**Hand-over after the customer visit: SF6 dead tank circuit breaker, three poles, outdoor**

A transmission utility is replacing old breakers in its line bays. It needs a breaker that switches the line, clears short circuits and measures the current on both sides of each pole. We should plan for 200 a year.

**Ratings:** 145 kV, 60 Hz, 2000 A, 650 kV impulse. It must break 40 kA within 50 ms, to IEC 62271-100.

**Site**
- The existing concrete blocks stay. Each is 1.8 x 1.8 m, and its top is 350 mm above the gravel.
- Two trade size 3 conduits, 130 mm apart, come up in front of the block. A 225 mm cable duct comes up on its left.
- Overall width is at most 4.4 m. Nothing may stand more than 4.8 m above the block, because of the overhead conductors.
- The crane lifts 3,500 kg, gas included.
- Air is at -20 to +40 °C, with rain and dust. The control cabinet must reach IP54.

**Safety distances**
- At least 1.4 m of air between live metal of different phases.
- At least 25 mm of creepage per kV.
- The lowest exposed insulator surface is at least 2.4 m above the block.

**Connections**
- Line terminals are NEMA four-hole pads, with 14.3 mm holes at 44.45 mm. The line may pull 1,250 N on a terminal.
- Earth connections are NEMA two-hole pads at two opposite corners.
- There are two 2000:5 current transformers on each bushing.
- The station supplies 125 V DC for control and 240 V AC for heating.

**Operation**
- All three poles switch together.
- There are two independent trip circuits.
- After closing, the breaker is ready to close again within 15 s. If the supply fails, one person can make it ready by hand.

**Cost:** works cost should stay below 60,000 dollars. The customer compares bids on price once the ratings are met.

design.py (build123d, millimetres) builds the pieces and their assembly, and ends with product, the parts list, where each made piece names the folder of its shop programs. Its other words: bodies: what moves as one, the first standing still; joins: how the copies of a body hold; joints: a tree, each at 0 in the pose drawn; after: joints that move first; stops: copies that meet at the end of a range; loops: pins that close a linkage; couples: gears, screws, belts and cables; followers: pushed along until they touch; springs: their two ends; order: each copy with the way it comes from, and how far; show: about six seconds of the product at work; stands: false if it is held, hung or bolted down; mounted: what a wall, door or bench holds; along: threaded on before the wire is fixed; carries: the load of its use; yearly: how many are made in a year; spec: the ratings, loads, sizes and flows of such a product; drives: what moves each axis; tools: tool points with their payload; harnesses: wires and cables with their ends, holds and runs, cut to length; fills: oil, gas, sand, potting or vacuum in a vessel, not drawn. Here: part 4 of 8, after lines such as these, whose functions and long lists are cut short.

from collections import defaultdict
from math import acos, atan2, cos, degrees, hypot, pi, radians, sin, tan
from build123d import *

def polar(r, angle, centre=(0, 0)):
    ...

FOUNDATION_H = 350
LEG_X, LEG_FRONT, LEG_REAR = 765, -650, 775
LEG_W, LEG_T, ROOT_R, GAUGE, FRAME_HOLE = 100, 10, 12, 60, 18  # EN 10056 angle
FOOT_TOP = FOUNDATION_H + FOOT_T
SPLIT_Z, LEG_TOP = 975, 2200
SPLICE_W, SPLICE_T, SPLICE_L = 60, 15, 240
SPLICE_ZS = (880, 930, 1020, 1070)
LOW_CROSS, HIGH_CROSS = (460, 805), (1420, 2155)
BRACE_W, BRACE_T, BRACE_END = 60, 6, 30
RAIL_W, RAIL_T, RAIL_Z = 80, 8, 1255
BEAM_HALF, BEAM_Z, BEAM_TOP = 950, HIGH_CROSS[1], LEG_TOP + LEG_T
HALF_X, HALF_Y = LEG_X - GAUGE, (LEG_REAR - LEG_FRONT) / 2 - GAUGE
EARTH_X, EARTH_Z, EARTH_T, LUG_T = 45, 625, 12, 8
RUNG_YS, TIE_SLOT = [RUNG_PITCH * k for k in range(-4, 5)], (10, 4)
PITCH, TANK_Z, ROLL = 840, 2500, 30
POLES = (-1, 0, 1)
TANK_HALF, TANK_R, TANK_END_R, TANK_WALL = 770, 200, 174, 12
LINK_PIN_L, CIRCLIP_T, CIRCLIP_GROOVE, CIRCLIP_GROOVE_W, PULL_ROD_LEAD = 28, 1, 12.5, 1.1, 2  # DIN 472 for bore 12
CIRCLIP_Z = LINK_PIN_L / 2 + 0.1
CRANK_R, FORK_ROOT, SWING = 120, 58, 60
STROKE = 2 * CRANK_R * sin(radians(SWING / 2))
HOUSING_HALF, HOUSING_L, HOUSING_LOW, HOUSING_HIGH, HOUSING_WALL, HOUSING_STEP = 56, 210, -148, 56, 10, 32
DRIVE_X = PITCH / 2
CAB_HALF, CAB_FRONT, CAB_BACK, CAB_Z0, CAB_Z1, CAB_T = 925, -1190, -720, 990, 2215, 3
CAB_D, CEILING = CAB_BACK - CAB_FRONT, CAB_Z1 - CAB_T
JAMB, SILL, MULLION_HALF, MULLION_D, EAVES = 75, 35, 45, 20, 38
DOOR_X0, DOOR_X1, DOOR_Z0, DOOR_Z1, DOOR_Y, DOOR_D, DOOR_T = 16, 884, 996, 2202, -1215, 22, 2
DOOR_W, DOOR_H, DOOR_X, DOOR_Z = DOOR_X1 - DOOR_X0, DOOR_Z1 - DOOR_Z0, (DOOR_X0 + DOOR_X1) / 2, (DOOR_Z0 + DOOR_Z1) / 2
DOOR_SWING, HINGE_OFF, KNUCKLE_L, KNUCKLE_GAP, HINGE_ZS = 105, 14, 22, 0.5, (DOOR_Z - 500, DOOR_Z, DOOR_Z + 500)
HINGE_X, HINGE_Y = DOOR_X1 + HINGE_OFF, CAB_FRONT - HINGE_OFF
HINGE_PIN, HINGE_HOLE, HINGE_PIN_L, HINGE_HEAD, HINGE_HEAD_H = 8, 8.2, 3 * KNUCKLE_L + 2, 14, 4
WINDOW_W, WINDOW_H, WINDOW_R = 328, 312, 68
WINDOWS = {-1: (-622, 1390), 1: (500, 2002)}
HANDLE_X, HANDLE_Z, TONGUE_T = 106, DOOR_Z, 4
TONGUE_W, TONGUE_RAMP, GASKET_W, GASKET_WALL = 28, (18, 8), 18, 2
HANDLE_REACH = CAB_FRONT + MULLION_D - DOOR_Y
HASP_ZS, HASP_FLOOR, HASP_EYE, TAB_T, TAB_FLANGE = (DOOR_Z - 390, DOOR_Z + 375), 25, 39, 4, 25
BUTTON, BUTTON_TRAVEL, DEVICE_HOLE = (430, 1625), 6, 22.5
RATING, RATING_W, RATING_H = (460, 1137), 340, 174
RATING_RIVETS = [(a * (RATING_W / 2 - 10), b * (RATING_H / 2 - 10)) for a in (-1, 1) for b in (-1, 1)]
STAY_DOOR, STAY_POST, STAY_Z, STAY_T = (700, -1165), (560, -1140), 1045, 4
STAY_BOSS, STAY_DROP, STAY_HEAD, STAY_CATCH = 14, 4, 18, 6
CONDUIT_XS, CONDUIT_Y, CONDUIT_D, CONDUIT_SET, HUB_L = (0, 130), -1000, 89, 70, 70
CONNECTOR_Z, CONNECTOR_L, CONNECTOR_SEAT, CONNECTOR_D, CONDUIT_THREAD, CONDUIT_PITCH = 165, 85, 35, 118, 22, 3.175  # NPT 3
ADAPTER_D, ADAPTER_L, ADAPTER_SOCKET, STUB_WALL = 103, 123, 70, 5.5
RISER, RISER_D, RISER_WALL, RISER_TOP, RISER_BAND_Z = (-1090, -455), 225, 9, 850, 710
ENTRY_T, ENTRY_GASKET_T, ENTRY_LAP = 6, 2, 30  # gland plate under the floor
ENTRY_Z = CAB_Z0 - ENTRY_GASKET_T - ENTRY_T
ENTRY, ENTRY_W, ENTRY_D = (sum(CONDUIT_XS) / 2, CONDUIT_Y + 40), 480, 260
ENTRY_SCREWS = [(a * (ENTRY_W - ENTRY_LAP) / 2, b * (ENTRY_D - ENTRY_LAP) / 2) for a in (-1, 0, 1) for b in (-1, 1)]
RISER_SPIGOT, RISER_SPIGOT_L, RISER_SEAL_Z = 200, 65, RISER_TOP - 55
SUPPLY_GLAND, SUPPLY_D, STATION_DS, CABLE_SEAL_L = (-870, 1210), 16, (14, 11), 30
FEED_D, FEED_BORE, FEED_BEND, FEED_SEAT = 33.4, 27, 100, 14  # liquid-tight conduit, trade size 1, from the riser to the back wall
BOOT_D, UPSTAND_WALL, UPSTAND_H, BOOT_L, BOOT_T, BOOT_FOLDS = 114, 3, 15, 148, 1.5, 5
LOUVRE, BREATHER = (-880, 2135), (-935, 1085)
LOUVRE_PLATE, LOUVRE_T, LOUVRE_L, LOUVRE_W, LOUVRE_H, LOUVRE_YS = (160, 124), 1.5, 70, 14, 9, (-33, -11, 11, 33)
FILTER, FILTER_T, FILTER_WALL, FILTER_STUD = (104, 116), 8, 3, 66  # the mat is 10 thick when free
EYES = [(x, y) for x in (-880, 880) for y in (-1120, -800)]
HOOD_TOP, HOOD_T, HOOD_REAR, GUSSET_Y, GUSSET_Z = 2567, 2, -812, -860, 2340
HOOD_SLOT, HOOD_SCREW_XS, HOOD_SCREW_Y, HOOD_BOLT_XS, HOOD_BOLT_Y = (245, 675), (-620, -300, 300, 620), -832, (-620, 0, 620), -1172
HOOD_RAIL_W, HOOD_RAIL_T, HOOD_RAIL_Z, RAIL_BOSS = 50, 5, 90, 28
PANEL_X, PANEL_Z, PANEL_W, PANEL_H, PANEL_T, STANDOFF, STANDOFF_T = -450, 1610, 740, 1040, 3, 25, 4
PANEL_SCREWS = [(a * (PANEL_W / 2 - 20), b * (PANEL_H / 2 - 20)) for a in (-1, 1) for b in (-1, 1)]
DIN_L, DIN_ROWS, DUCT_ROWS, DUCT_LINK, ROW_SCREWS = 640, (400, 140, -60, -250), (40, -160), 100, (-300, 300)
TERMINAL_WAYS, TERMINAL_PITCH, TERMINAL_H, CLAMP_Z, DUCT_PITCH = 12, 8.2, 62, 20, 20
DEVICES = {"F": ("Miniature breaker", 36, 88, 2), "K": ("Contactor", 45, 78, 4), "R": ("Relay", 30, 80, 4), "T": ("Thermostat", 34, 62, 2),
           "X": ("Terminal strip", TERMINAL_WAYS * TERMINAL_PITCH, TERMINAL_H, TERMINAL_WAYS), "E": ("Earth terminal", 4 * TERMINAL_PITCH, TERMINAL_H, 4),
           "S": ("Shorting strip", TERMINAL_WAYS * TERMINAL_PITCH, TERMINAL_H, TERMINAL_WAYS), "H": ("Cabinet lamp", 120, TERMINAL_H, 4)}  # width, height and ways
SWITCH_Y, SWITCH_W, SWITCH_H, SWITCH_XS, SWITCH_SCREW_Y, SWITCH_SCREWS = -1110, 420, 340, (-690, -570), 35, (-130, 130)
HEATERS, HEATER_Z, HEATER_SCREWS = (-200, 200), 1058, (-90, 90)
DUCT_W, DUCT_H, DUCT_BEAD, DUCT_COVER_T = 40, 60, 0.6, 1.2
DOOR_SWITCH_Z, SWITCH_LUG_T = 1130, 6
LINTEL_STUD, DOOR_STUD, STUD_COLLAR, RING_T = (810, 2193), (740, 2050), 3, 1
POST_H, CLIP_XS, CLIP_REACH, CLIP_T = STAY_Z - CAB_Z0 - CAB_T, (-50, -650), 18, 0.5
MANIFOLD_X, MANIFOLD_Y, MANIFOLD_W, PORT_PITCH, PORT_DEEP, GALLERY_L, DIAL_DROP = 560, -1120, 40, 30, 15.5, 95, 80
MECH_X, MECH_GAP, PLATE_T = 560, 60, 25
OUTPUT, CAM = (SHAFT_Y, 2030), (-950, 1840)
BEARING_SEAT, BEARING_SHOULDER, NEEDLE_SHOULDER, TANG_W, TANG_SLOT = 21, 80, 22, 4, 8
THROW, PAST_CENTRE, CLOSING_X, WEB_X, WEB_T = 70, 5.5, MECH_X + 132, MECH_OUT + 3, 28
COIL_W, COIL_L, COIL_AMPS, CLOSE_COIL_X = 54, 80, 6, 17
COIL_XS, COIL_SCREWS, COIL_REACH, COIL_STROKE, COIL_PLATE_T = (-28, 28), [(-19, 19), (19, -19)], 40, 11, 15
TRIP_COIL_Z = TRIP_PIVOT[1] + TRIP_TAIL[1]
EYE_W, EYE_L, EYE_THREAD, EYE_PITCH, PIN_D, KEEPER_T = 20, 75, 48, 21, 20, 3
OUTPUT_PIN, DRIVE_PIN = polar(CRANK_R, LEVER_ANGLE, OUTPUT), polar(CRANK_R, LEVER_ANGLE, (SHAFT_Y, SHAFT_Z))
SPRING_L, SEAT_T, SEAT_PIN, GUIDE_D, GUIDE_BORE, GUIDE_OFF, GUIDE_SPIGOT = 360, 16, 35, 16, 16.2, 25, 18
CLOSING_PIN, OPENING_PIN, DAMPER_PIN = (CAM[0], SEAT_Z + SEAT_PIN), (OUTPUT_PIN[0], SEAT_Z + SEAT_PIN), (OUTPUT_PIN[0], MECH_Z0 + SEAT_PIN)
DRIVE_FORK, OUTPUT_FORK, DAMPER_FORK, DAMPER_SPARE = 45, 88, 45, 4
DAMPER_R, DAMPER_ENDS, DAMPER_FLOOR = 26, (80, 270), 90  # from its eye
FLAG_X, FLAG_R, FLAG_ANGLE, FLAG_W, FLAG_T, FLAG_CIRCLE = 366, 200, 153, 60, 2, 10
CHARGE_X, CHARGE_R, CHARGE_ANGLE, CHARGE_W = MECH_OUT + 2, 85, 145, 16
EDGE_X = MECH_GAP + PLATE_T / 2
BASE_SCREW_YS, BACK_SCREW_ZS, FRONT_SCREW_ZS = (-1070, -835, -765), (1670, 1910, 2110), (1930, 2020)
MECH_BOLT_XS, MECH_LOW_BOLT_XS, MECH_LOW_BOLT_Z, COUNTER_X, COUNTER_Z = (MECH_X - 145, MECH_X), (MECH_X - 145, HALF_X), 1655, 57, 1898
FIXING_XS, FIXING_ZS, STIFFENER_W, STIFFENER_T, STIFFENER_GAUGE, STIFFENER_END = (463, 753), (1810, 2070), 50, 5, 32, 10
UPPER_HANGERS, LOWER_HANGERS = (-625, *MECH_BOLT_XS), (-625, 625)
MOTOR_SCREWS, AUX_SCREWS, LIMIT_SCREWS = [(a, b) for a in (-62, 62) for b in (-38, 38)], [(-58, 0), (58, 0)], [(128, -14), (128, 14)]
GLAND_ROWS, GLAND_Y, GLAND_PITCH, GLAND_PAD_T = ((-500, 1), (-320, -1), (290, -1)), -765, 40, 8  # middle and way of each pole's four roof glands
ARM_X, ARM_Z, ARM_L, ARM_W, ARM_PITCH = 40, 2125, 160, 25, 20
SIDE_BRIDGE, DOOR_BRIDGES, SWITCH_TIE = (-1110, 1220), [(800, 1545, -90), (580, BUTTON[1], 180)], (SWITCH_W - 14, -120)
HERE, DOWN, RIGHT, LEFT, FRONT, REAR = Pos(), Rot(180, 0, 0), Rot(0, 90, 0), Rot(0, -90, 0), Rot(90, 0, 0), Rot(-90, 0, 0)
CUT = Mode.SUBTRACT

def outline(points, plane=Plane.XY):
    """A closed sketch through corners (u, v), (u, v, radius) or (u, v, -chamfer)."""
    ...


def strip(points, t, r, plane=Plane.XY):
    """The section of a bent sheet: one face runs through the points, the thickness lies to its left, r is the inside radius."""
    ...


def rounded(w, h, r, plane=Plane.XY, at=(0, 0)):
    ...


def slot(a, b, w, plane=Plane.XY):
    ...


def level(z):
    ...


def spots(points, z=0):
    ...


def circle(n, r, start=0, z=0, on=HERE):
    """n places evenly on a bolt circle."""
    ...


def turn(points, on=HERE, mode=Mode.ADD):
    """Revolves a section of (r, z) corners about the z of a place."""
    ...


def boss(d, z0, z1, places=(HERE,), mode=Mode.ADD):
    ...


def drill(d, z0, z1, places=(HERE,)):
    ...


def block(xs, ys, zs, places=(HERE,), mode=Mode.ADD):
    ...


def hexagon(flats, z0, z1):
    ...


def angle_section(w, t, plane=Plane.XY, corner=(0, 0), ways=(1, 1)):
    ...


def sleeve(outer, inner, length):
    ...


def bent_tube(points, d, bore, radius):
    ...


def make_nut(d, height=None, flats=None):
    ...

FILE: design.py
def make_damper_foot():
    with BuildPart() as piece:
        extrude(outline([(-45, 0), (45, 0), (45, 10), (20, 10, 4), (20, SEAT_PIN + 20, 18), (-20, SEAT_PIN + 20, 18), (-20, 10, 4), (-45, 10)], Plane.YZ), DAMPER_FORK / 2, both=True)
        extrude(rounded(EYE_PITCH, 100, 2.5, Plane.XZ, (0, 60)), 30, both=True, mode=CUT)
        drill(PIN_D, -DAMPER_FORK / 2, DAMPER_FORK / 2, [Pos(0, 0, SEAT_PIN) * RIGHT])
        drill(9, 0, 10, [Pos(0, s * 35, 0) for s in (-1, 1)])
    return piece.part


def make_damper():
    """Takes the whole of the opening spring's energy, even with no gas in the poles. Its piston lands on its floor at the end of the cushion: that is the open stop."""
    low, high = DAMPER_ENDS
    with BuildPart() as piece:
        boss(40, -EYE_W / 2, EYE_W / 2)
        turn([(0, 12), (9, 12), (9, low), (DAMPER_R, low, 4), (DAMPER_R, high, 4), (8.05, high), (8.05, DAMPER_FLOOR), (0, DAMPER_FLOOR)], RIGHT)
        drill(PIN_D + 0.05, -EYE_W / 2, EYE_W / 2)
    return piece.part


def make_damper_rod():
    with BuildPart() as piece:
        boss(40, -EYE_W / 2, EYE_W / 2)
        boss(16, 12, OUTPUT_PIN[1] - STROKE - DAMPER_PIN[1] - DAMPER_FLOOR, [RIGHT])
        drill(PIN_D + 0.05, -EYE_W / 2, EYE_W / 2)
    return piece.part


def make_coil():
    with BuildPart() as piece:
        extrude(rounded(COIL_W, COIL_W, 4), -COIL_L)
        drill(10.1, -COIL_L, 0)
        drill(5, -12, 0, spots(COIL_SCREWS))
    return piece.part


def make_plunger():
    """The button at its back ends its stroke; on the trip coils it also trips the breaker by hand."""
    back = -COIL_L - COIL_STROKE
    with BuildPart() as piece:
        turn([(0, COIL_REACH), (5, COIL_REACH, 1), (5, back), (10, back), (10, back - 5, 2), (0, back - 5)])
    return piece.part


def make_auxiliary_switch():
    with BuildPart() as piece:
        extrude(rounded(136, 76, 8), 6)
        extrude(rounded(60, 60, 6), 130)
        block((-36, 36), (-36, 36), (0, 14), [Pos(0, 0, 18 + 18 * k) for k in range(6)])
        drill(12.1, 0, 30)
        drill(6.6, 0, 6, spots(AUX_SCREWS))
    return piece.part


def make_auxiliary_rotor():
    with BuildPart() as piece:
        boss(12, -3, 30)
        block((0.03 - TANG_W / 2, TANG_W / 2 - 0.03), (-5, 5), (-10, 0))
    return piece.part


def make_limit_switch():
    with BuildPart() as piece:
        extrude(rounded(36, 42, 3), 24)
        drill(4.5, 0, 24, [Pos(0, y, 0) for _, y in LIMIT_SCREWS])
        drill(10.1, -18, 2, [Pos(0, 0, 14) * RIGHT])
    return piece.part


def make_limit_plunger():
    with BuildPart() as piece:
        turn([(0, 0), (5, 0, 4.5), (5, 34), (0, 34)])
    return piece.part


def make_counter():
    with BuildPart() as piece:
        extrude(rounded(86, 36, 4), 3)
        extrude(rounded(56, 32, 3), 48)
        extrude(rounded(42, 12, 1, level(48)), -2, mode=CUT)
        drill(5.5, 0, 3, circle(2, 36))
    return piece.part


def make_position_flag():
    """Points to the upper notch of the scale while the breaker is closed, and to the lower one while it is open."""
    with BuildPart() as piece:
        extrude(strip([(FLAG_R, FLAG_W), (FLAG_R, 0), (-20, 0)], FLAG_T, FLAG_T, Plane.XZ), 12, both=True)
        drill(5.5, -FLAG_T, 0, circle(2, FLAG_CIRCLE))
    return piece.part


def make_position_scale():
    """Lies under the coil plate's left screws, and shares its origin."""
    edge, back = FLAG_X + FLAG_W + 4 - MECH_X, 10 - EDGE_X
    low, high = (round(polar(FLAG_R, FLAG_ANGLE + a, OUTPUT)[1]) - TRIP_COIL_Z for a in (SWING, 0))
    notches = [point for z in (high, low) for point in ((edge, z + 6), (edge + 14, z, 0.5), (edge, z - 6))]
    with BuildPart() as piece:
        extrude(outline([(edge, low - 12, 3), (back, low - 12, 3), (back, high + 12, 3), (edge, high + 12, 3), *notches]), FLAG_T)
        drill(9, 0, FLAG_T, spots([(-EDGE_X, z - TRIP_COIL_Z) for z in FRONT_SCREW_ZS]))
    return piece.part


def make_charge_flag():
    """Turns with the cam shaft, and stands in the window only while the closing spring is charged."""
    with BuildPart() as piece:
        extrude(strip([(CHARGE_R, -CHARGE_W), (CHARGE_R, 0), (-20, 0)], FLAG_T, FLAG_T, Plane.XZ), 22, both=True)
        drill(5.5, -FLAG_T, 0, circle(2, FLAG_CIRCLE))
    return piece.part


# ---------------------------------------------------------------- cabinet, doors and hood


def cabinet_bolts():
    """(x, z) of the bolts through the back wall: upper spacers, lower spacers, the mechanism's foot."""
    return [(x, BEAM_Z) for x in UPPER_HANGERS], [(x, RAIL_Z) for x in LOWER_HANGERS], [(x, MECH_LOW_BOLT_Z) for x in MECH_LOW_BOLT_XS]


def make_cabinet_shell():
    """Back, sides and jambs in one sheet. The origin is the middle of the lower front edge."""
    side = lambda s, p: Pos(s * CAB_HALF, p[0] - CAB_FRONT, p[1] - CAB_Z0)
    with BuildPart() as piece:
        extrude(strip([(CAB_HALF - JAMB, 0), (CAB_HALF, 0), (CAB_HALF, CAB_D), (-CAB_HALF, CAB_D), (-CAB_HALF, 0), (JAMB - CAB_HALF, 0)], CAB_T, CAB_T), CEILING - CAB_Z0)
        drill(FRAME_HOLE, 0, CAB_T, [Pos(x, CAB_D, z - CAB_Z0) * FRONT for row in cabinet_bolts() for x, z in row])
        drill(13.5, 0, CAB_T, [Pos(x, CAB_D, z - CAB_Z0) * FRONT for x in FIXING_XS for z in FIXING_ZS])
        block((-CAB_T, CAB_T), (-40, 40), (-46, 46), [side(s, LOUVRE) for s in (-1, 1)], CUT)
        drill(40.5, 0, CAB_T, [side(1, BREATHER) * LEFT])
        drill(32.5, 0, CAB_T, [Pos(SUPPLY_GLAND[0], CAB_D, SUPPLY_GLAND[1] - CAB_Z0) * FRONT])
    return piece.part


def make_wall_stiffener():
    """Welded up the outside of the back wall, where the mechanism is bolted to it. z = 0 is the cabinet's underside."""
    with BuildPart() as piece:
        extrude(angle_section(STIFFENER_W, STIFFENER_T, level(STIFFENER_END)), CAB_Z1 - CAB_Z0 - 2 * STIFFENER_END)
        drill(13.5, 0, STIFFENER_T, [Pos(0, STIFFENER_GAUGE, z - CAB_Z0) * RIGHT for z in FIXING_ZS])
    return piece.part


def entry_outline(inset):
    return rounded(ENTRY_W - 2 * inset, ENTRY_D - 2 * inset, 12)


def make_cabinet_floor():
    half, jamb = CAB_HALF - CAB_T, CAB_HALF - JAMB
    entry = Pos(ENTRY[0], ENTRY[1] - CAB_FRONT)
    with BuildPart() as piece:
        extrude(rounded(2 * half, CAB_D - 2 * CAB_T, 2 * CAB_T, at=(0, CAB_D / 2)), CAB_T)
        block((-jamb - CAB_T, jamb + CAB_T), (0, 3 * CAB_T), (0, CAB_T), mode=CUT)
        extrude(strip([(0, SILL), (0, 0), (20, 0)], CAB_T, CAB_T, Plane.YZ), jamb, both=True)
        extrude(entry * entry_outline(ENTRY_LAP), CAB_T, mode=CUT)
        drill(6.6, 0, CAB_T, [entry * p for p in spots(ENTRY_SCREWS)])
    return piece.part


def make_gland_plate():
    """Bolts under the floor; further entries are punched in it on the bench."""
    with BuildPart() as piece:
        extrude(entry_outline(0), ENTRY_T)
        drill(CONDUIT_D + 1, 0, ENTRY_T, spots([(x - ENTRY[0], CONDUIT_Y - ENTRY[1]) for x in CONDUIT_XS]))
        drill(6, 0, ENTRY_T, spots(ENTRY_SCREWS))
    return piece.part


def make_gland_plate_gasket():
    with BuildPart() as piece:
        extrude(entry_outline(0) - entry_outline(ENTRY_LAP), ENTRY_GASKET_T)
        drill(6.6, 0, ENTRY_GASKET_T, spots(ENTRY_SCREWS))
    return piece.part


def make_riser_plate():
    """Caps the riser; the supply cable passes it in a gland."""
    return sleeve(RISER_D, 32, ENTRY_T)


def make_riser_spigot():
    return sleeve(RISER_SPIGOT, RISER_SPIGOT - 10, RISER_SPIGOT_L)


def make_riser_seal():
    r, lip = RISER_SPIGOT / 2, RISER_D / 2 - RISER_WALL + 1
    with BuildPart() as piece:
        turn([(r, 0), (r + 2, 0), (lip, 10), (lip, 14), (r, 14)])
    return piece.part


def make_supply_gland():
    """Seals on the cable, and clamps the end of its conduit."""
    with BuildPart() as piece:
        turn([(0, -10), (16, -10), (16, 6), (21, 6), (21, 34, -2), (0, 34)])
        hexagon(42, 0, 4)
        drill(SUPPLY_D, -10, FEED_SEAT)
        drill(FEED_D, FEED_SEAT, 34)
    return piece.part


def feed_way():
    """The corners of the supply conduit, from the gland on the riser's cap."""
    across, up = SUPPLY_GLAND[0] - RISER[0], SUPPLY_GLAND[1] - RISER_TOP - ENTRY_T
    return [(0, 0, FEED_SEAT), (0, 0, up), (across, 0, up), (across, CAB_BACK + FEED_SEAT - RISER[1], up)]


def make_supply_conduit():
    return bent_tube(feed_way(), FEED_D, FEED_BORE, FEED_BEND)


def make_cable_seal(d):
    """Swells in a conduit hub as its screws are tightened, and grips the cable."""
    return sleeve(CONDUIT_D - 13, d, CABLE_SEAL_L)


def roof_glands():
    """(x, y) of the glands for the CT cables, pole by pole and along x in each row's way."""
    return [(x + way * GLAND_PITCH * (n - 1.5), GLAND_Y) for x, way in GLAND_ROWS for n in range(4)]


def make_cabinet_roof():
    here = lambda points: spots([(x, y - CAB_FRONT) for x, y in points])
    with BuildPart() as piece:
        extrude(rounded(2 * CAB_HALF, CAB_D + EAVES, 2 * CAB_T, at=(0, (CAB_D - EAVES) / 2)), CAB_T)
        extrude(slot((DRIVE_X, DRIVE_PIN[0] - 16 - CAB_FRONT), (DRIVE_X, DRIVE_PIN[0] - CAB_FRONT), 34), CAB_T, mode=CUT)
        drill(12.5, 0, CAB_T, here(EYES + [(MANIFOLD_X + k * PORT_PITCH, MANIFOLD_Y) for k in POLES]))
        drill(9, 0, CAB_T, here([(x, HOOD_BOLT_Y) for x in HOOD_BOLT_XS]))
        drill(20.5, 0, CAB_T, here(roof_glands()))
    return piece.part


def make_gland_pad():
    """Welded under the roof; one pole's glands screw into it."""
    with BuildPart() as piece:
        extrude(rounded(4 * GLAND_PITCH, GLAND_PITCH, 4), -GLAND_PAD_T)
        drill(20, -GLAND_PAD_T, 0, [Pos(GLAND_PITCH * (n - 1.5), 0, 0) for n in range(4)])
    return piece.part


def make_rod_upstand():
    """Welded round the drive rod's slot, it keeps the roof's water out."""
    return sleeve(BOOT_D, BOOT_D - 2 * UPSTAND_WALL, UPSTAND_H)


def make_rod_boot():
    """Its cuffs grip the upstand and the drive rod; the folds nest as the breaker opens."""
    foot, neck, cuff = BOOT_D / 2 - 0.5, 7.7, UPSTAND_H - 2
    step, rise = (foot - neck) / BOOT_FOLDS, (BOOT_L - 2 * cuff) / BOOT_FOLDS
    folds = [point for k in range(BOOT_FOLDS) for point in ((foot - k * step, cuff + k * rise), (foot - k * step + 5, cuff + (k + 0.5) * rise))]
    inside = [(foot, 0), *folds, (neck, BOOT_L - cuff), (neck, BOOT_L)]
    with BuildPart() as piece:
        turn(inside + [(r + BOOT_T, z) for r, z in inside[::-1]])
    return piece.part


def make_lintel():
    with BuildPart() as piece:
        block((JAMB - CAB_HALF, CAB_HALF - JAMB), (0, CAB_T), (-SILL, 0))
    return piece.part


def make_mullion():
    with BuildPart() as piece:
        extrude(strip([(-MULLION_HALF, MULLION_D), (-MULLION_HALF, 0), (MULLION_HALF, 0), (MULLION_HALF, MULLION_D)], CAB_T, CAB_T), CEILING - CAB_Z0 - 2 * SILL)
        drill(9, 0, CAB_T, [Pos(0, 0, z - CAB_Z0 - SILL) * REAR for z in HASP_ZS])
    return piece.part


def make_louvre_plate():
    l, w, h = LOUVRE_L / 2, LOUVRE_W / 2, LOUVRE_H
    with BuildPart() as hood:
        extrude(outline([(-w, 0), (w, 0), (-w, h)], Plane.YZ), l, both=True)
        extrude(outline([(-l, 0), (l, 0), (l - h, h), (h - l, h)], Plane.XZ), w, both=True, mode=Mode.INTERSECT)
    with BuildPart() as piece:
        Box(*LOUVRE_PLATE, LOUVRE_T, align=(Align.CENTER, Align.CENTER, Align.MAX))
        with Locations(*[(0, y) for y in LOUVRE_YS]):
            add(hood.part)
        with Locations(*[(0, y, -LOUVRE_T) for y in LOUVRE_YS]):
            add(hood.part, mode=CUT)
    return piece.part


def make_filter_mat():
    with BuildPart() as piece:
        Box(*FILTER, FILTER_T, align=(Align.CENTER, Align.CENTER, Align.MIN))
    return piece.part


def make_filter_frame():
    """Presses its mat on the back of a louvre plate."""
    w, h = FILTER
    with BuildPart() as piece:
        extrude(rounded(w + 2 * FILTER_WALL, h + 2 * FILTER_WALL, FILTER_WALL), FILTER_T + FILTER_WALL)
        extrude(slot((-FILTER_STUD, 0), (FILTER_STUD, 0), 24), FILTER_WALL)
        block((-w / 2, w / 2), (-h / 2, h / 2), (0, FILTER_T), mode=CUT)
        block((-LOUVRE_L / 2, LOUVRE_L / 2), (-9, 9), (FILTER_T, FILTER_T + FILTER_WALL), [Pos(0, y, 0) for y in LOUVRE_YS], CUT)
        drill(6.6, 0, FILTER_WALL, circle(2, FILTER_STUD))
    return piece.part


def make_filter_stud():
    with BuildPart() as piece:
        boss(6, 0, 12)
    return piece.part


def make_breather():
    with BuildPart() as piece:
        turn([(14, -14), (20, -14), (20, 0), (38, 0), (38, 8), (33, 8), (33, 24, 8), (0, 24), (0, 18), (14, 18)])
    return piece.part


def make_eye_bolt():
    with BuildPart() as piece:
        turn([(0, -20), (6, -20), (6, 0), (15, 0), (13, 8), (0, 8)])
        with Locations(Pos(0, 0, 28) * FRONT):
            Torus(21, 6)
    return piece.part


def on_door(side, x, z):
    """A place on a door's face, z outward, in the door's own coordinates."""
    return Pos(x - side * DOOR_X, 0, z - DOOR_Z) * FRONT


def window_outline(inset, z=0):
    return rounded(WINDOW_W - 2 * inset, WINDOW_H - 2 * inset, WINDOW_R - inset, level(z))


def door(side):
    """A pan; the origin is the middle of its face."""
    pan = lambda half: [(-half, DOOR_D), (-half, 0), (half, 0), (half, DOOR_D)]
    with BuildPart() as piece:
        extrude(strip(pan(DOOR_W / 2), DOOR_T, DOOR_T), DOOR_H / 2 - 2 * DOOR_T, both=True)
        extrude(strip(pan(DOOR_H / 2), DOOR_T, DOOR_T, Plane.ZY), DOOR_W / 2 - 2 * DOOR_T, both=True)
        extrude(on_door(side, *WINDOWS[side]) * window_outline(8), DOOR_T, both=True, mode=CUT)
        drill(DEVICE_HOLE, -DOOR_T, 0, [on_door(side, side * HANDLE_X, HANDLE_Z)])
        if side > 0:
            drill(DEVICE_HOLE, -DOOR_T, 0, [on_door(side, *BUTTON)])
            drill(4.1, -DOOR_T, 0, [on_door(side, *RATING) * p for p in spots(RATING_RIVETS)])
    return piece.part


def make_left_door():
    return door(-1)


def make_right_door():
    return door(1)


def make_door_gasket():
    """Hollow, so that a hand presses it shut."""
    depth = CAB_FRONT - DOOR_Y - DOOR_T
    edge = lambda inset, z=0: rounded(DOOR_W - 10 - 2 * inset, DOOR_H - 10 - 2 * inset, 6, level(z))
    with BuildPart() as piece:
        extrude(edge(0) - edge(GASKET_W), depth)
        extrude(edge(GASKET_WALL, GASKET_WALL) - edge(GASKET_W - GASKET_WALL, GASKET_WALL), depth - 2 * GASKET_WALL, mode=CUT)
        drill(4, -GASKET_W / 2, GASKET_W / 2, [Pos(0, DOOR_H / 2 - 5 - GASKET_W, depth / 2) * FRONT])  # it breathes into the cabinet
    return piece.part


def make_window_gasket():
    with BuildPart() as piece:
        extrude(window_outline(0, -8), 14)
        fillet(piece.edges().group_by(Axis.Z)[-1], 4)
        extrude(window_outline(-1, -DOOR_T) - window_outline(8, -DOOR_T), DOOR_T, mode=CUT)
        extrude(window_outline(14, -3), 4, mode=CUT)
        extrude(window_outline(22, -8), 14, mode=CUT)
    return piece.part


def make_window_pane():
    with BuildPart() as piece:
        extrude(window_outline(14), 4)
    return piece.part


def make_rating_plate():
    with BuildPart() as piece:
        extrude(rounded(RATING_W, RATING_H, 6), 1)
        drill(4.1, 0, 1, spots(RATING_RIVETS))
    return piece.part


def make_hinge_knuckle():
    with BuildPart() as piece:
        extrude(outline([(-9, -9, 8.5), (HINGE_OFF, -9), (HINGE_OFF, 9), (-9, 9, 8.5)]), KNUCKLE_L / 2, both=True)
        drill(HINGE_HOLE, -KNUCKLE_L / 2, KNUCKLE_L / 2)
    return piece.part


def make_hinge_leaf():
    half = 1.5 * KNUCKLE_L + KNUCKLE_GAP
    with BuildPart() as piece:
        extrude(outline([(-9, -9, 8.5), (10, -9, 2), (10, -13), (HINGE_OFF, -13), (HINGE_OFF, 13), (10, 13), (10, 9, 2), (-9, 9, 8.5)]), half, both=True)
        block((-9, 10), (-15, 15), (KNUCKLE_L - half, half - KNUCKLE_L), mode=CUT)
        drill(HINGE_HOLE, -half, half)
    return piece.part


def make_hinge_pin():
    with BuildPart() as piece:
        turn([(0, HINGE_HEAD_H), (HINGE_HEAD / 2, HINGE_HEAD_H), (HINGE_HEAD / 2, 0), (HINGE_PIN / 2, 0), (HINGE_PIN / 2, -HINGE_PIN_L, -0.25), (0, -HINGE_PIN_L)])
    return piece.part


def make_hasp():
    """Stands in the gap between the doors; a padlock passes through its fork and a tab of each door."""
    with BuildPart() as piece:
        extrude(outline([(-30, 0), (30, 0), (30, 48, 6), (14, 48, 4), (14, HASP_FLOOR, 3), (-14, HASP_FLOOR, 3), (-14, 48, 4), (-30, 48, 6)], Plane.YZ), DOOR_X0 - 3, both=True)
        drill(8, 0, HASP_FLOOR)
        drill(9, -30, 30, [Pos(0, 0, HASP_EYE) * FRONT])
    return piece.part


def make_hasp_tab():
    """Its flange is welded on a door's face, and its eye reaches into the hasp's fork. The origin is the padlock's hole."""
    face, near, far, t = DOOR_Y - CAB_FRONT + HASP_EYE, DOOR_X0 + 4, DOOR_X0 + 24, TAB_T / 2
    with BuildPart() as piece:
        extrude(outline([(-9, -9, 6), (far, -9, 8), (far, 2), (near - 6, 2, 2), (7, 9, 4), (-9, 9, 6)]), t, both=True)
        extrude(strip([(0, -t), (face, -t), (face, TAB_FLANGE)], TAB_T, TAB_T, Plane.YZ.offset(near)), far - near)
        drill(9, -t, t)
    return piece.part


def make_handle_boss():
    with BuildPart() as piece:
        turn([(6.05, -HANDLE_REACH + 0.5), (11, -HANDLE_REACH + 0.5), (11, 0), (28, 0), (27, 9, 4), (16, 14), (6.05, 14)])
    return piece.part


def make_handle():
    with BuildPart() as piece:
        turn([(0, -HANDLE_REACH), (6, -HANDLE_REACH), (6, 14), (15, 14), (13, 50, 5), (0, 50)])
        extrude(strip([(0, 47), (-122, 47), (-122, 16)], 13, 8, Plane.YZ), 9, both=True)
        block((-4, 4), (-4, 4), (-HANDLE_REACH - TONGUE_T + 0.2, -HANDLE_REACH))
        drill(6, -HANDLE_REACH - TONGUE_T, 14 - HANDLE_REACH)
    return piece.part


def make_tongue():
    """Either wing is a ramp that draws the door onto its gasket."""
    wing = [(TONGUE_W / 2 + TONGUE_RAMP[0], TONGUE_T - TONGUE_RAMP[1]), (TONGUE_W / 2, TONGUE_T)]
    with BuildPart() as piece:
        extrude(strip(wing + [(-y, z) for y, z in wing[::-1]], TONGUE_T, TONGUE_T, Plane.YZ.offset(-12)), HANDLE_X - MULLION_HALF + 30)
        block((-4.1, 4.1), (-4.1, 4.1), (0, TONGUE_T), mode=CUT)
    return piece.part


def make_button_guard():
    with BuildPart() as piece:
        extrude(strip([(-52, 34), (-52, 0), (52, 0), (52, 34)], 2, 2, Plane.XZ.offset(-44)), 78)
        extrude(strip([(30, 0), (50, 0), (50, 52)], 2, 2, Plane.YZ), 46, both=True)
        block((-64, 64), (48, 50), (8, 52))
        drill(DEVICE_HOLE, 0, 2)
    return piece.part


def make_trip_button_body():
    with BuildPart() as piece:
        turn([(0, -55), (11, -55), (11, 0), (22, 0), (22, 30, 3), (7.05, 30), (7.05, 0), (0, 0)])
    return piece.part


def make_trip_button():
    with BuildPart() as piece:
        turn([(0, 10), (7, 10), (7, 30 + BUTTON_TRAVEL), (33, 30 + BUTTON_TRAVEL, 2), (33, 56, 8), (20, 58), (18, 54), (0, 54)])
    return piece.part


def stay_reach(angle):
    """From the stay's pin on the door to its post, with the door so far open."""
    pin = Vector(STAY_DOOR[0] - HINGE_X, STAY_DOOR[1] - HINGE_Y).rotate(Axis.Z, angle)
    return hypot(HINGE_X + pin.X - STAY_POST[0], HINGE_Y + pin.Y - STAY_POST[1])


def make_door_stay():
    """It rides on the post's boss until, with the door open, its round hole drops over that boss and holds the door. It is lifted to shut the door."""
    with BuildPart() as piece:
        extrude(slot((0, 0), (stay_reach(DOOR_SWING) + 4, 0), 26), STAY_T)
        extrude(slot((stay_reach(0) - 6, 0), (stay_reach(DOOR_SWING) - 0.15, 0), 8.3), STAY_T, mode=CUT)
        drill(8.3, 0, STAY_T)
        drill(STAY_BOSS + 0.6, 0, STAY_T, [Pos(stay_reach(DOOR_SWING) - STAY_CATCH, 0, 0)])
    return piece.part


def make_stay_lug():
    with BuildPart() as piece:
        extrude(outline([(-15, DOOR_Y + DOOR_T - STAY_DOOR[1]), (15, DOOR_Y + DOOR_T - STAY_DOOR[1]), (15, 12, 10), (-15, 12, 10)]), -6)
        drill(6, -6, 0)
    return piece.part


def make_stay_post():
    with BuildPart() as piece:
        boss(20, -POST_H, -STAY_DROP)
        boss(STAY_BOSS, -STAY_DROP, 0)
        drill(6, -14, 0)
    return piece.part


def make_stay_screw():
    with BuildPart() as piece:
        turn([(0, -9), (3, -9), (3, 0), (4, 0), (4, STAY_T + 0.5), (STAY_HEAD / 2, STAY_T + 0.5), (STAY_HEAD / 2, STAY_T + 6), (0, STAY_T + 6)])
    return piece.part


def make_hood():
    """The origin is the middle of its lower front edge."""
    top, depth, gusset = HOOD_TOP - CAB_Z1, GUSSET_Y - CAB_FRONT, GUSSET_Z - CAB_Z1
    with BuildPart() as piece:
        extrude(strip([(-CAB_HALF, depth), (-CAB_HALF, 0), (CAB_HALF, 0), (CAB_HALF, depth)], HOOD_T, HOOD_T, level(gusset)), top - 2 * HOOD_T - gusset)
        extrude(outline([(16, gusset), (depth, gusset), (depth, top - 16)], Plane.YZ), CAB_HALF, both=True, mode=CUT)
        extrude(strip([(HOOD_REAR - CAB_FRONT, top), (0, top), (0, 0), (32, 0)], HOOD_T, HOOD_T, Plane.YZ), CAB_HALF - 2 * HOOD_T, both=True)
        for s in (-1, 1):
            block((s * HOOD_SLOT[0], s * HOOD_SLOT[1]), (0, HOOD_T), (12, 42), mode=CUT)
        drill(9, 0, HOOD_T, [Pos(x, y - CAB_FRONT, z) for xs, y, z in ((HOOD_BOLT_XS, HOOD_BOLT_Y, 0), (HOOD_SCREW_XS, HOOD_SCREW_Y, top - HOOD_T)) for x in xs])
    return piece.part


def make_hood_rail():
    with BuildPart() as piece:
        extrude(angle_section(HOOD_RAIL_W, HOOD_RAIL_T, Plane.YZ, ways=(-1, 1)), CAB_HALF - 10, both=True)
        drill(8, 0, HOOD_RAIL_T, [Pos(x, HOOD_SCREW_Y + TANK_HALF + HOUSING_STEP, 0) for x in HOOD_SCREW_XS])
        drill(11, 0, HOOD_RAIL_T, [Pos(k * PITCH, 0, TANK_Z + HOOD_RAIL_Z - HOOD_TOP + HOOD_T + HOOD_RAIL_T) * FRONT for k in POLES])
    return piece.part


def make_conduit_hub():
    r = CONDUIT_D / 2
    with BuildPart() as piece:
        turn([(r - 7, 22), (r, 22), (r, 0), (r + 12, 0), (r + 12, -14), (r + 6, -14), (r + 6, -30), (r + 11, -30), (r + 11, -58), (r + 3, -HUB_L), (r, -HUB_L), (r, -20), (r - 7, -20)])
    return piece.part


def make_conduit_nut():
    return make_nut(CONDUIT_D, 10, 104)


def make_conduit():
    """Liquid-tight flexible conduit, trade size 3, from the cabinet's hub down to its connector."""
    high, low = ENTRY_Z - HUB_L - 10, CONNECTOR_Z + CONNECTOR_L + 10
    with BuildPart() as piece:
        with BuildLine() as path:
            top = Line((0, 0, ENTRY_Z - 20), (0, 0, high))
            upper = TangentArc(top @ 1, (-CONDUIT_SET / 2, 0, (high + low) / 2), tangent=top % 1)
            lower = TangentArc(upper @ 1, (-CONDUIT_SET, 0, low), tangent=upper % 1)
            Line(lower @ 1, (-CONDUIT_SET, 0, CONNECTOR_Z + CONNECTOR_SEAT))
        with BuildSketch(level(ENTRY_Z - 20)):
            Circle(CONDUIT_D / 2)
            Circle(CONDUIT_D / 2 - 6, mode=CUT)
        sweep(path=path.wire())
    return piece.part


def make_conduit_connector():
    """Its body screws into the adapter, and its lugged nut squeezes a ferrule onto the conduit."""
    r, rim = CONDUIT_D / 2, CONNECTOR_D / 2
    with BuildPart() as piece:
        turn([(r - 7, -CONDUIT_THREAD), (r, -CONDUIT_THREAD), (r, 0), (rim - 4, 0), (rim - 4, 8), (rim, 8, -2), (rim, 26, -4), (rim - 8, 26), (rim - 8, CONNECTOR_SEAT), (rim - 4, CONNECTOR_SEAT, -2),
              (rim - 4, CONNECTOR_L - 12), (rim - 1, CONNECTOR_L - 12), (rim - 1, CONNECTOR_L, -4), (r, CONNECTOR_L), (r, CONNECTOR_SEAT), (r - 7, CONNECTOR_SEAT)])
        block((-6, 1), (-4, 4), (CONNECTOR_SEAT + 6, CONNECTOR_L - 6), circle(6, rim, 30))
        block((-4, 3), (-5, 5), (11, 21), circle(6, rim, 30))
    return piece.part


def make_conduit_adapter():
    """Threaded at its top, z = 0, and cemented onto the stub below."""
    with BuildPart() as piece:
        boss(ADAPTER_D, -ADAPTER_L, 0)
        chamfer(piece.edges().sort_by(Axis.Z)[0], 3)
        drill(CONDUIT_D - 2 * STUB_WALL, -ADAPTER_L, 0)
        drill(CONDUIT_D, -CONDUIT_THREAD - 8, 0)
        drill(CONDUIT_D + 0.1, -ADAPTER_L, ADAPTER_SOCKET - ADAPTER_L)
    return piece.part


def make_conduit_stub():
    """The end of the buried conduit."""
    return sleeve(CONDUIT_D, CONDUIT_D - 2 * STUB_WALL, CONNECTOR_Z - ADAPTER_L + ADAPTER_SOCKET)


def make_riser():
    """Plain duct, which comes out of the ground to the left of the foundation."""
    return sleeve(RISER_D, RISER_D - 2 * RISER_WALL, RISER_TOP)


def make_riser_band():
    with BuildPart() as piece:
        turn([(RISER_D / 2, -10), (RISER_D / 2 + 9, -10, 6), (RISER_D / 2 + 9, 10, 6), (RISER_D / 2, 10)])
    return piece.part


# ---------------------------------------------------------------- controls: z points to the doors, y is up


def make_standoff():
    hat = [(55, STANDOFF_T - STANDOFF), (22, STANDOFF_T - STANDOFF), (22, 0)]
    with BuildPart() as piece:
        extrude(strip(hat + [(-x, z) for x, z in hat[::-1]], STANDOFF_T, STANDOFF_T, Plane.XZ), 20, both=True)
        drill(8, -STANDOFF_T, 0)
    return piece.part


def make_cable_arm():
    """Stands out from the back wall, and carries the right pole's CT cables on z = 0."""
    with BuildPart() as piece:
        extrude(strip([(0, -50), (0, 0), (-ARM_L, 0)], STANDOFF_T, STANDOFF_T, Plane.YZ), ARM_W / 2, both=True)
        with BuildSketch(), Locations(*[(0, ARM_PITCH * k - ARM_L) for k in range(1, 5)]):
            SlotOverall(*TIE_SLOT)
        extrude(amount=-STANDOFF_T, mode=CUT)
    return piece.part


def plunger_reach():
    """From a limit switch's screws to the tip of its pressed plunger."""
    return LIMIT_SCREWS[0][0] - THROW - 25


def make_switch_lug():
    """Stands behind the right jamb and carries the door switch."""
    jamb = CAB_FRONT + CAB_T - DOOR_Y - DOOR_T - plunger_reach()
    with BuildPart() as piece:
        extrude(outline([(jamb, -55), (jamb + 8, -55), (20, -24, 4), (20, 24, 4), (jamb + 8, 55), (jamb, 55)]), -SWITCH_LUG_T)
        drill(4, -SWITCH_LUG_T, 0, [Pos(0, y, 0) for _, y in LIMIT_SCREWS])
    return piece.part

def make_earth_stud():
    with BuildPart() as piece:
        turn([(0, 0), (7, 0), (7, STUD_COLLAR), (3, STUD_COLLAR), (3, STUD_COLLAR + 12, -0.6), (0, STUD_COLLAR + 12)])
    return piece.part


def make_control_panel():
    with BuildPart() as piece:
        extrude(rounded(PANEL_W, PANEL_H, 8), PANEL_T)
        drill(9, 0, PANEL_T, spots(PANEL_SCREWS))
        drill(44, 0, PANEL_T, [Pos(LOWER_HANGERS[0] - PANEL_X, RAIL_Z - PANEL_Z, 0)])  # for the socket wrench
        drill(5, 0, PANEL_T, spots([(x, y) for x in ROW_SCREWS for y in DIN_ROWS + DUCT_ROWS]))
    return piece.part


def make_din_rail():
    """EN 60715, 35 x 7.5."""
    with BuildPart() as piece:
        extrude(outline([(-13.5, 0), (13.5, 0), (13.5, 6.5), (17.5, 6.5), (17.5, 7.5), (12.5, 7.5), (12.5, 1), (-12.5, 1), (-12.5, 7.5), (-17.5, 7.5), (-17.5, 6.5), (-13.5, 6.5)], Plane.YZ), DIN_L / 2, both=True)
        drill(5.3, 0, 1, [Pos(x, 0, 0) for x in ROW_SCREWS])
    return piece.part


def make_wire_duct():
    half = DUCT_W / 2
    wall = [(half, 0), (half, DUCT_H - 2), (half + DUCT_BEAD, DUCT_H - 2), (half, DUCT_H), (half - 2, DUCT_H), (half - 2, 2)]
    with BuildPart() as piece:
        extrude(outline(wall + [(-y, z) for y, z in wall[::-1]], Plane.YZ), DIN_L / 2, both=True)
        block((-5, 5), (-DUCT_W, DUCT_W), (14, DUCT_H), [Pos(DUCT_PITCH * k, 0, 0) for k in range(-15, 16)], CUT)
        block((DUCT_LINK - DUCT_PITCH, DUCT_LINK + DUCT_PITCH), (-DUCT_W, DUCT_W), (14, DUCT_H), mode=CUT)  # two fingers are broken out where the wires cross to the other duct
        drill(5.5, 0, 2, [Pos(x, 0, 0) for x in ROW_SCREWS])
    return piece.part


def make_duct_cover():
    """Its lips snap under the beads of the duct's fingers."""
    inner, outer = DUCT_W / 2 + DUCT_BEAD, DUCT_W / 2 + DUCT_BEAD + DUCT_COVER_T
    lip = [(inner, 0), (inner, -2), (DUCT_W / 2, -2), (inner, -4), (outer, -4), (outer, DUCT_COVER_T)]
    with BuildPart() as piece:
        extrude(outline(lip + [(-y, z) for y, z in lip[::-1]], Plane.YZ), DIN_L / 2, both=True)
    return piece.part


def din_device(letter, shoulder, nose, depth):
    """A device whose foot grips the DIN rail; z = 0 is the rail's front."""
    _, width, height, poles = DEVICES[letter]
    with BuildPart() as piece:
        block((-width / 2, width / 2), (-height / 2, height / 2), (-5, shoulder))
        block((-width / 2, width / 2), (-nose / 2, nose / 2), (shoulder, depth))
        block((-width / 2, width / 2), (-17.6, 17.6), (-1.1, 0), mode=CUT)
        block((-width / 2, width / 2), (-15.5, 15.5), (-5, 0), mode=CUT)
        ways = [(width * ((k + 0.5) / poles - 0.5), s) for k in range(poles) for s in (-1, 1)]
        drill(5, shoulder - 6, shoulder, [Pos(x, s * (height + nose) / 4, 0) for x, s in ways])
    return piece.part


def make_miniature_breaker():
    with BuildPart() as piece:
        add(din_device("F", 44, 45, 68))
        extrude(outline([(-6, 68), (8, 68), (12, 77), (7, 79)], Plane.YZ), 15, both=True)  # the toggle, up for on
    return piece.part


def make_relay():
    return din_device("R", 26, 38, 72)


def make_contactor():
    return din_device("K", 62, 42, 86)


def make_thermostat():
    with BuildPart() as piece:
        add(din_device("T", 30, 40, 42))
        boss(18, 42, 45)
        block((-6, 6), (-0.6, 0.6), (43, 45), mode=CUT)
    return piece.part


def make_terminal_strip():
    return din_device("X", 40, 14, 47)


def make_shorting_strip():
    """A link on each pair keeps its CT shorted until the station's relays are connected."""
    with BuildPart() as piece:
        add(din_device("S", 40, 14, 47))
        block((1 - TERMINAL_PITCH, TERMINAL_PITCH - 1), (-4, 4), (47, 55), [Pos(4 * TERMINAL_PITCH * k, 0, 0) for k in (-1, 0, 1)])
    return piece.part


def make_earth_terminal():
    return din_device("E", 40, 14, 47)


def make_cabinet_lamp():
    return din_device("H", 30, 36, 56)


def make_heater():
    with BuildPart() as piece:
        block((-100, 100), (-30, 30), (0, 3))
        block((-1.5, 1.5), (-30, 30), (3, 45), [Pos(14 * k, 0, 0) for k in range(-5, 6)])
        drill(9, 0, 3, [Pos(x, 0, 0) for x in HEATER_SCREWS])
    return piece.part


def make_switch_bracket():
    """Holds the local switches behind the left window; the origin is its heel."""
    with BuildPart() as piece:
        extrude(strip([(0, 2 * SWITCH_SCREW_Y - 10), (0, 0), (SWITCH_W, 0)], PANEL_T, PANEL_T), SWITCH_H / 2, both=True)
        drill(9, 0, PANEL_T, [Pos(0, SWITCH_SCREW_Y, z) * RIGHT for z in SWITCH_SCREWS])
        drill(DEVICE_HOLE, 0, PANEL_T, [Pos(x + CAB_HALF - CAB_T - STANDOFF, 0, 0) * REAR for x in SWITCH_XS])
        drill(9, 0, PANEL_T, [Pos(SWITCH_TIE[0], 0, SWITCH_TIE[1]) * REAR])  # for a cable tie
    return piece.part


def make_control_switch():
    with BuildPart() as piece:
        extrude(rounded(64, 84, 5), 8)
        boss(22, -60, 0)
        drill(8.1, -20, 8)
    return piece.part


def make_switch_knob():
    with BuildPart() as piece:
        turn([(0, -20), (4, -20), (4, 8), (17, 8), (15, 18), (0, 18)])
        extrude(slot((0, -22), (0, 14), 12, level(16)), 20)
    return piece.part


# ---------------------------------------------------------------- where each copy stands, and when it goes in

PLACES, BODIES, JOINS = defaultdict(list), defaultdict(list, frame=[]), []
X, Y, Z = Vector(1, 0, 0), Vector(0, 1, 0), Vector(0, 0, 1)
INSIDE = Pos(0, 0, -LEG_T) * Rot(0, 180, 0)  # from a face of the frame to the inner face of its legs


def toward(place, way=Z):
    """A direction of a place, in the product's axes."""
    return (place * Pos(way)).position - place.position


def join(copies, other, how):
    JOINS.extend([copy, other[0], how] for copy in copies)


class Group:
    """A sub-assembly and its steps."""

    def __init__(self, name, body="frame"):
        self.name, self.body, self.steps = name, body, []

    def place(self, name, places, body=None):
        first = len(PLACES[name])
        PLACES[name] += places if isinstance(places, list) else [places]
        copies = [f"{name}-{k + 1}" for k in range(first, len(PLACES[name]))]
        BODIES[body or self.body] += copies
        return copies

    def put(self, name, places, way=Z, travel=60, body=None, then=(), **how):
        """One step; way is where the copies come from, in the first one's own axes, and then lists further moves outward."""
        copies = self.place(name, places, body)
        way = toward(PLACES[name][-len(copies)], way)
        coming = {"path": [way * travel, *then]} if then else {"from": way, "travel": travel} if self.steps else {}
        self.steps.append({"put": list(copies), **(how or coming)})
        return copies

    def round_about(self, name, places, travel):
        """A step for each copy on a bolt circle: it comes in from the side, then along its axis."""
        for place in places:
            self.put(name, place, Z, travel, then=[toward(place, X) * 60])

    def also(self, name, places, body=None):
        """The other part of a bought unit, in the same step."""
        copies = self.place(name, places, body)
        self.steps[-1]["put"] += copies
        return copies

    def take(self, group, way=Z, travel=60, **how):
        coming = {} if "path" in how or not self.steps else {"from": way, "travel": travel}
        self.steps += [{"group": group.name, "steps": group.steps}, {"put": ["@" + group.name], **coming, **how}]

    def bolts(self, d, length, places, grip=None, body=None, then=()):
        self.put(f"Bolt M{d}x{length}", places, Z, length + 2, body, then)
        if grip:
            self.nuts(d, places, grip, length - grip + 2)

    def nuts(self, d, heads, grip, travel, then=()):
        self.put(f"Nut M{d}", [p * Pos(0, 0, -grip) * DOWN for p in heads], Z, travel, then=then)

    def keeper(self, place, body):
        self.put("Pin keeper", place, travel=6, body=body)
        self.bolts(8, 16, [place * Pos(0, 0, KEEPER_T)], body=body)

    def circlip(self, eye, fork, body=None):
        join(self.put("Circlip", eye * Pos(0, 0, CIRCLIP_Z + CIRCLIP_GROOVE_W - CIRCLIP_T), body=body), fork, "snap")

    def link_pin(self, eye, fork, body=None):
        """The pin goes in against the far circlip, and the near one follows."""
        join(self.put("Link pin", eye * Pos(0, 0, -LINK_PIN_L / 2), travel=80, body=body), fork, "press")
        self.circlip(eye, fork, body)

    def screws(self, d, length, places, body=None):
        self.put(f"Screw M{d}x{length}", places, Z, length + 2, body)


def frame_face(k):
    """The foot of the front, right, rear or left face, z outward and y up, and half the span of its bolts."""
    middle = (LEG_FRONT + LEG_REAR) / 2
    return Pos(*[(0, LEG_FRONT), (LEG_X, middle), (0, LEG_REAR), (-LEG_X, middle)][k]) * Rot(0, 0, 90 * k) * FRONT, HALF_Y if k % 2 else HALF_X


def leg_corner(k, z=FOUNDATION_H):
    return Pos(*[(-LEG_X, LEG_FRONT), (LEG_X, LEG_FRONT), (LEG_X, LEG_REAR), (-LEG_X, LEG_REAR)][k], z) * Rot(0, 0, 90 * k)


def frame_bolts(work, face, points, out, grip):
    """Each nut comes slantwise into its leg's corner."""
    heads = [face * Pos(u, z, out) for u, z in points]
    work.bolts(16, 45, heads)
    for head, (u, _) in zip(heads, points):
        work.nuts(16, [head], grip, 32, [toward(face, Vector(-1 if u > 0 else 1, 0, -1)) * 120])


def crossing(k, heights):
    face, half = frame_face(k)
    return face * Pos(0, sum(heights) / 2, 0), Rot(0, 0, -degrees(atan2(heights[1] - heights[0], 2 * half)))


def inner_brace(work, name, k, heights):
    centre, slant = crossing(k, heights)
    work.put(name, centre * INSIDE * slant, travel=20, then=[toward(centre, X) * 200 * (1 - k)] if k % 2 == 0 else ())


def outer_brace(work, name, k, heights):
    """Bolts the inner brace, and crosses it."""
    (face, half), (centre, slant), (low, high) = frame_face(k), crossing(k, heights), heights
    frame_bolts(work, face, [(-half, low), (half, high)], 0, LEG_T + BRACE_T)
    work.put("Brace spacer", centre * Pos(0, 0, -LEG_T))
    work.put(name, centre * slant)
    frame_bolts(work, face, [(-half, high), (half, low)], BRACE_T, LEG_T + BRACE_T)
    frame_bolts(work, face, [(0, (low + high) / 2)], BRACE_T, LEG_T + 2 * BRACE_T)


def build_side_frame(name, k):
    unit, (face, half) = Group(name), frame_face(k)
    for n in (k, (k + 1) % 4):
        foot = unit.put("Foot", leg_corner(n))
        extension = unit.put("Leg extension", leg_corner(n, FOOT_TOP))
        join(extension, foot, "weld")
        if n % 2:
            join(unit.put("Earth pad", leg_corner(n, EARTH_Z) * Pos(EARTH_X, 0) * FRONT), extension, "weld")
        unit.put("Splice", [leg_corner(n, SPLIT_Z) * Pos(x, y) * Rot(0, 0, angle) * FRONT for x, y, angle in ((GAUGE, LEG_T, 180), (LEG_T, GAUGE, 90))], Y, SPLICE_L)
        unit.put("Leg", leg_corner(n, SPLIT_Z), travel=SPLICE_L)
    for s in (-1, 1):
        unit.bolts(16, 35, [frame_face((k + s) % 4)[0] * Pos(-s * HALF_X, z, 0) for z in SPLICE_ZS])
    for z, rail in zip(SPLICE_ZS, (None, "Slotted rail", "Side rail", None)):
        out = BRACE_T if rail and k == 1 else 0
        if out:
            unit.put(rail, face * Pos(0, z, 0))
        unit.bolts(16, 35, [face * Pos(s * half, z, out) for s in (-1, 1)])
    for brace_name, heights in (("Side brace", LOW_CROSS), ("Upper brace", HIGH_CROSS)):
        inner_brace(unit, brace_name, k, heights)
        outer_brace(unit, brace_name, k, heights)
    return unit
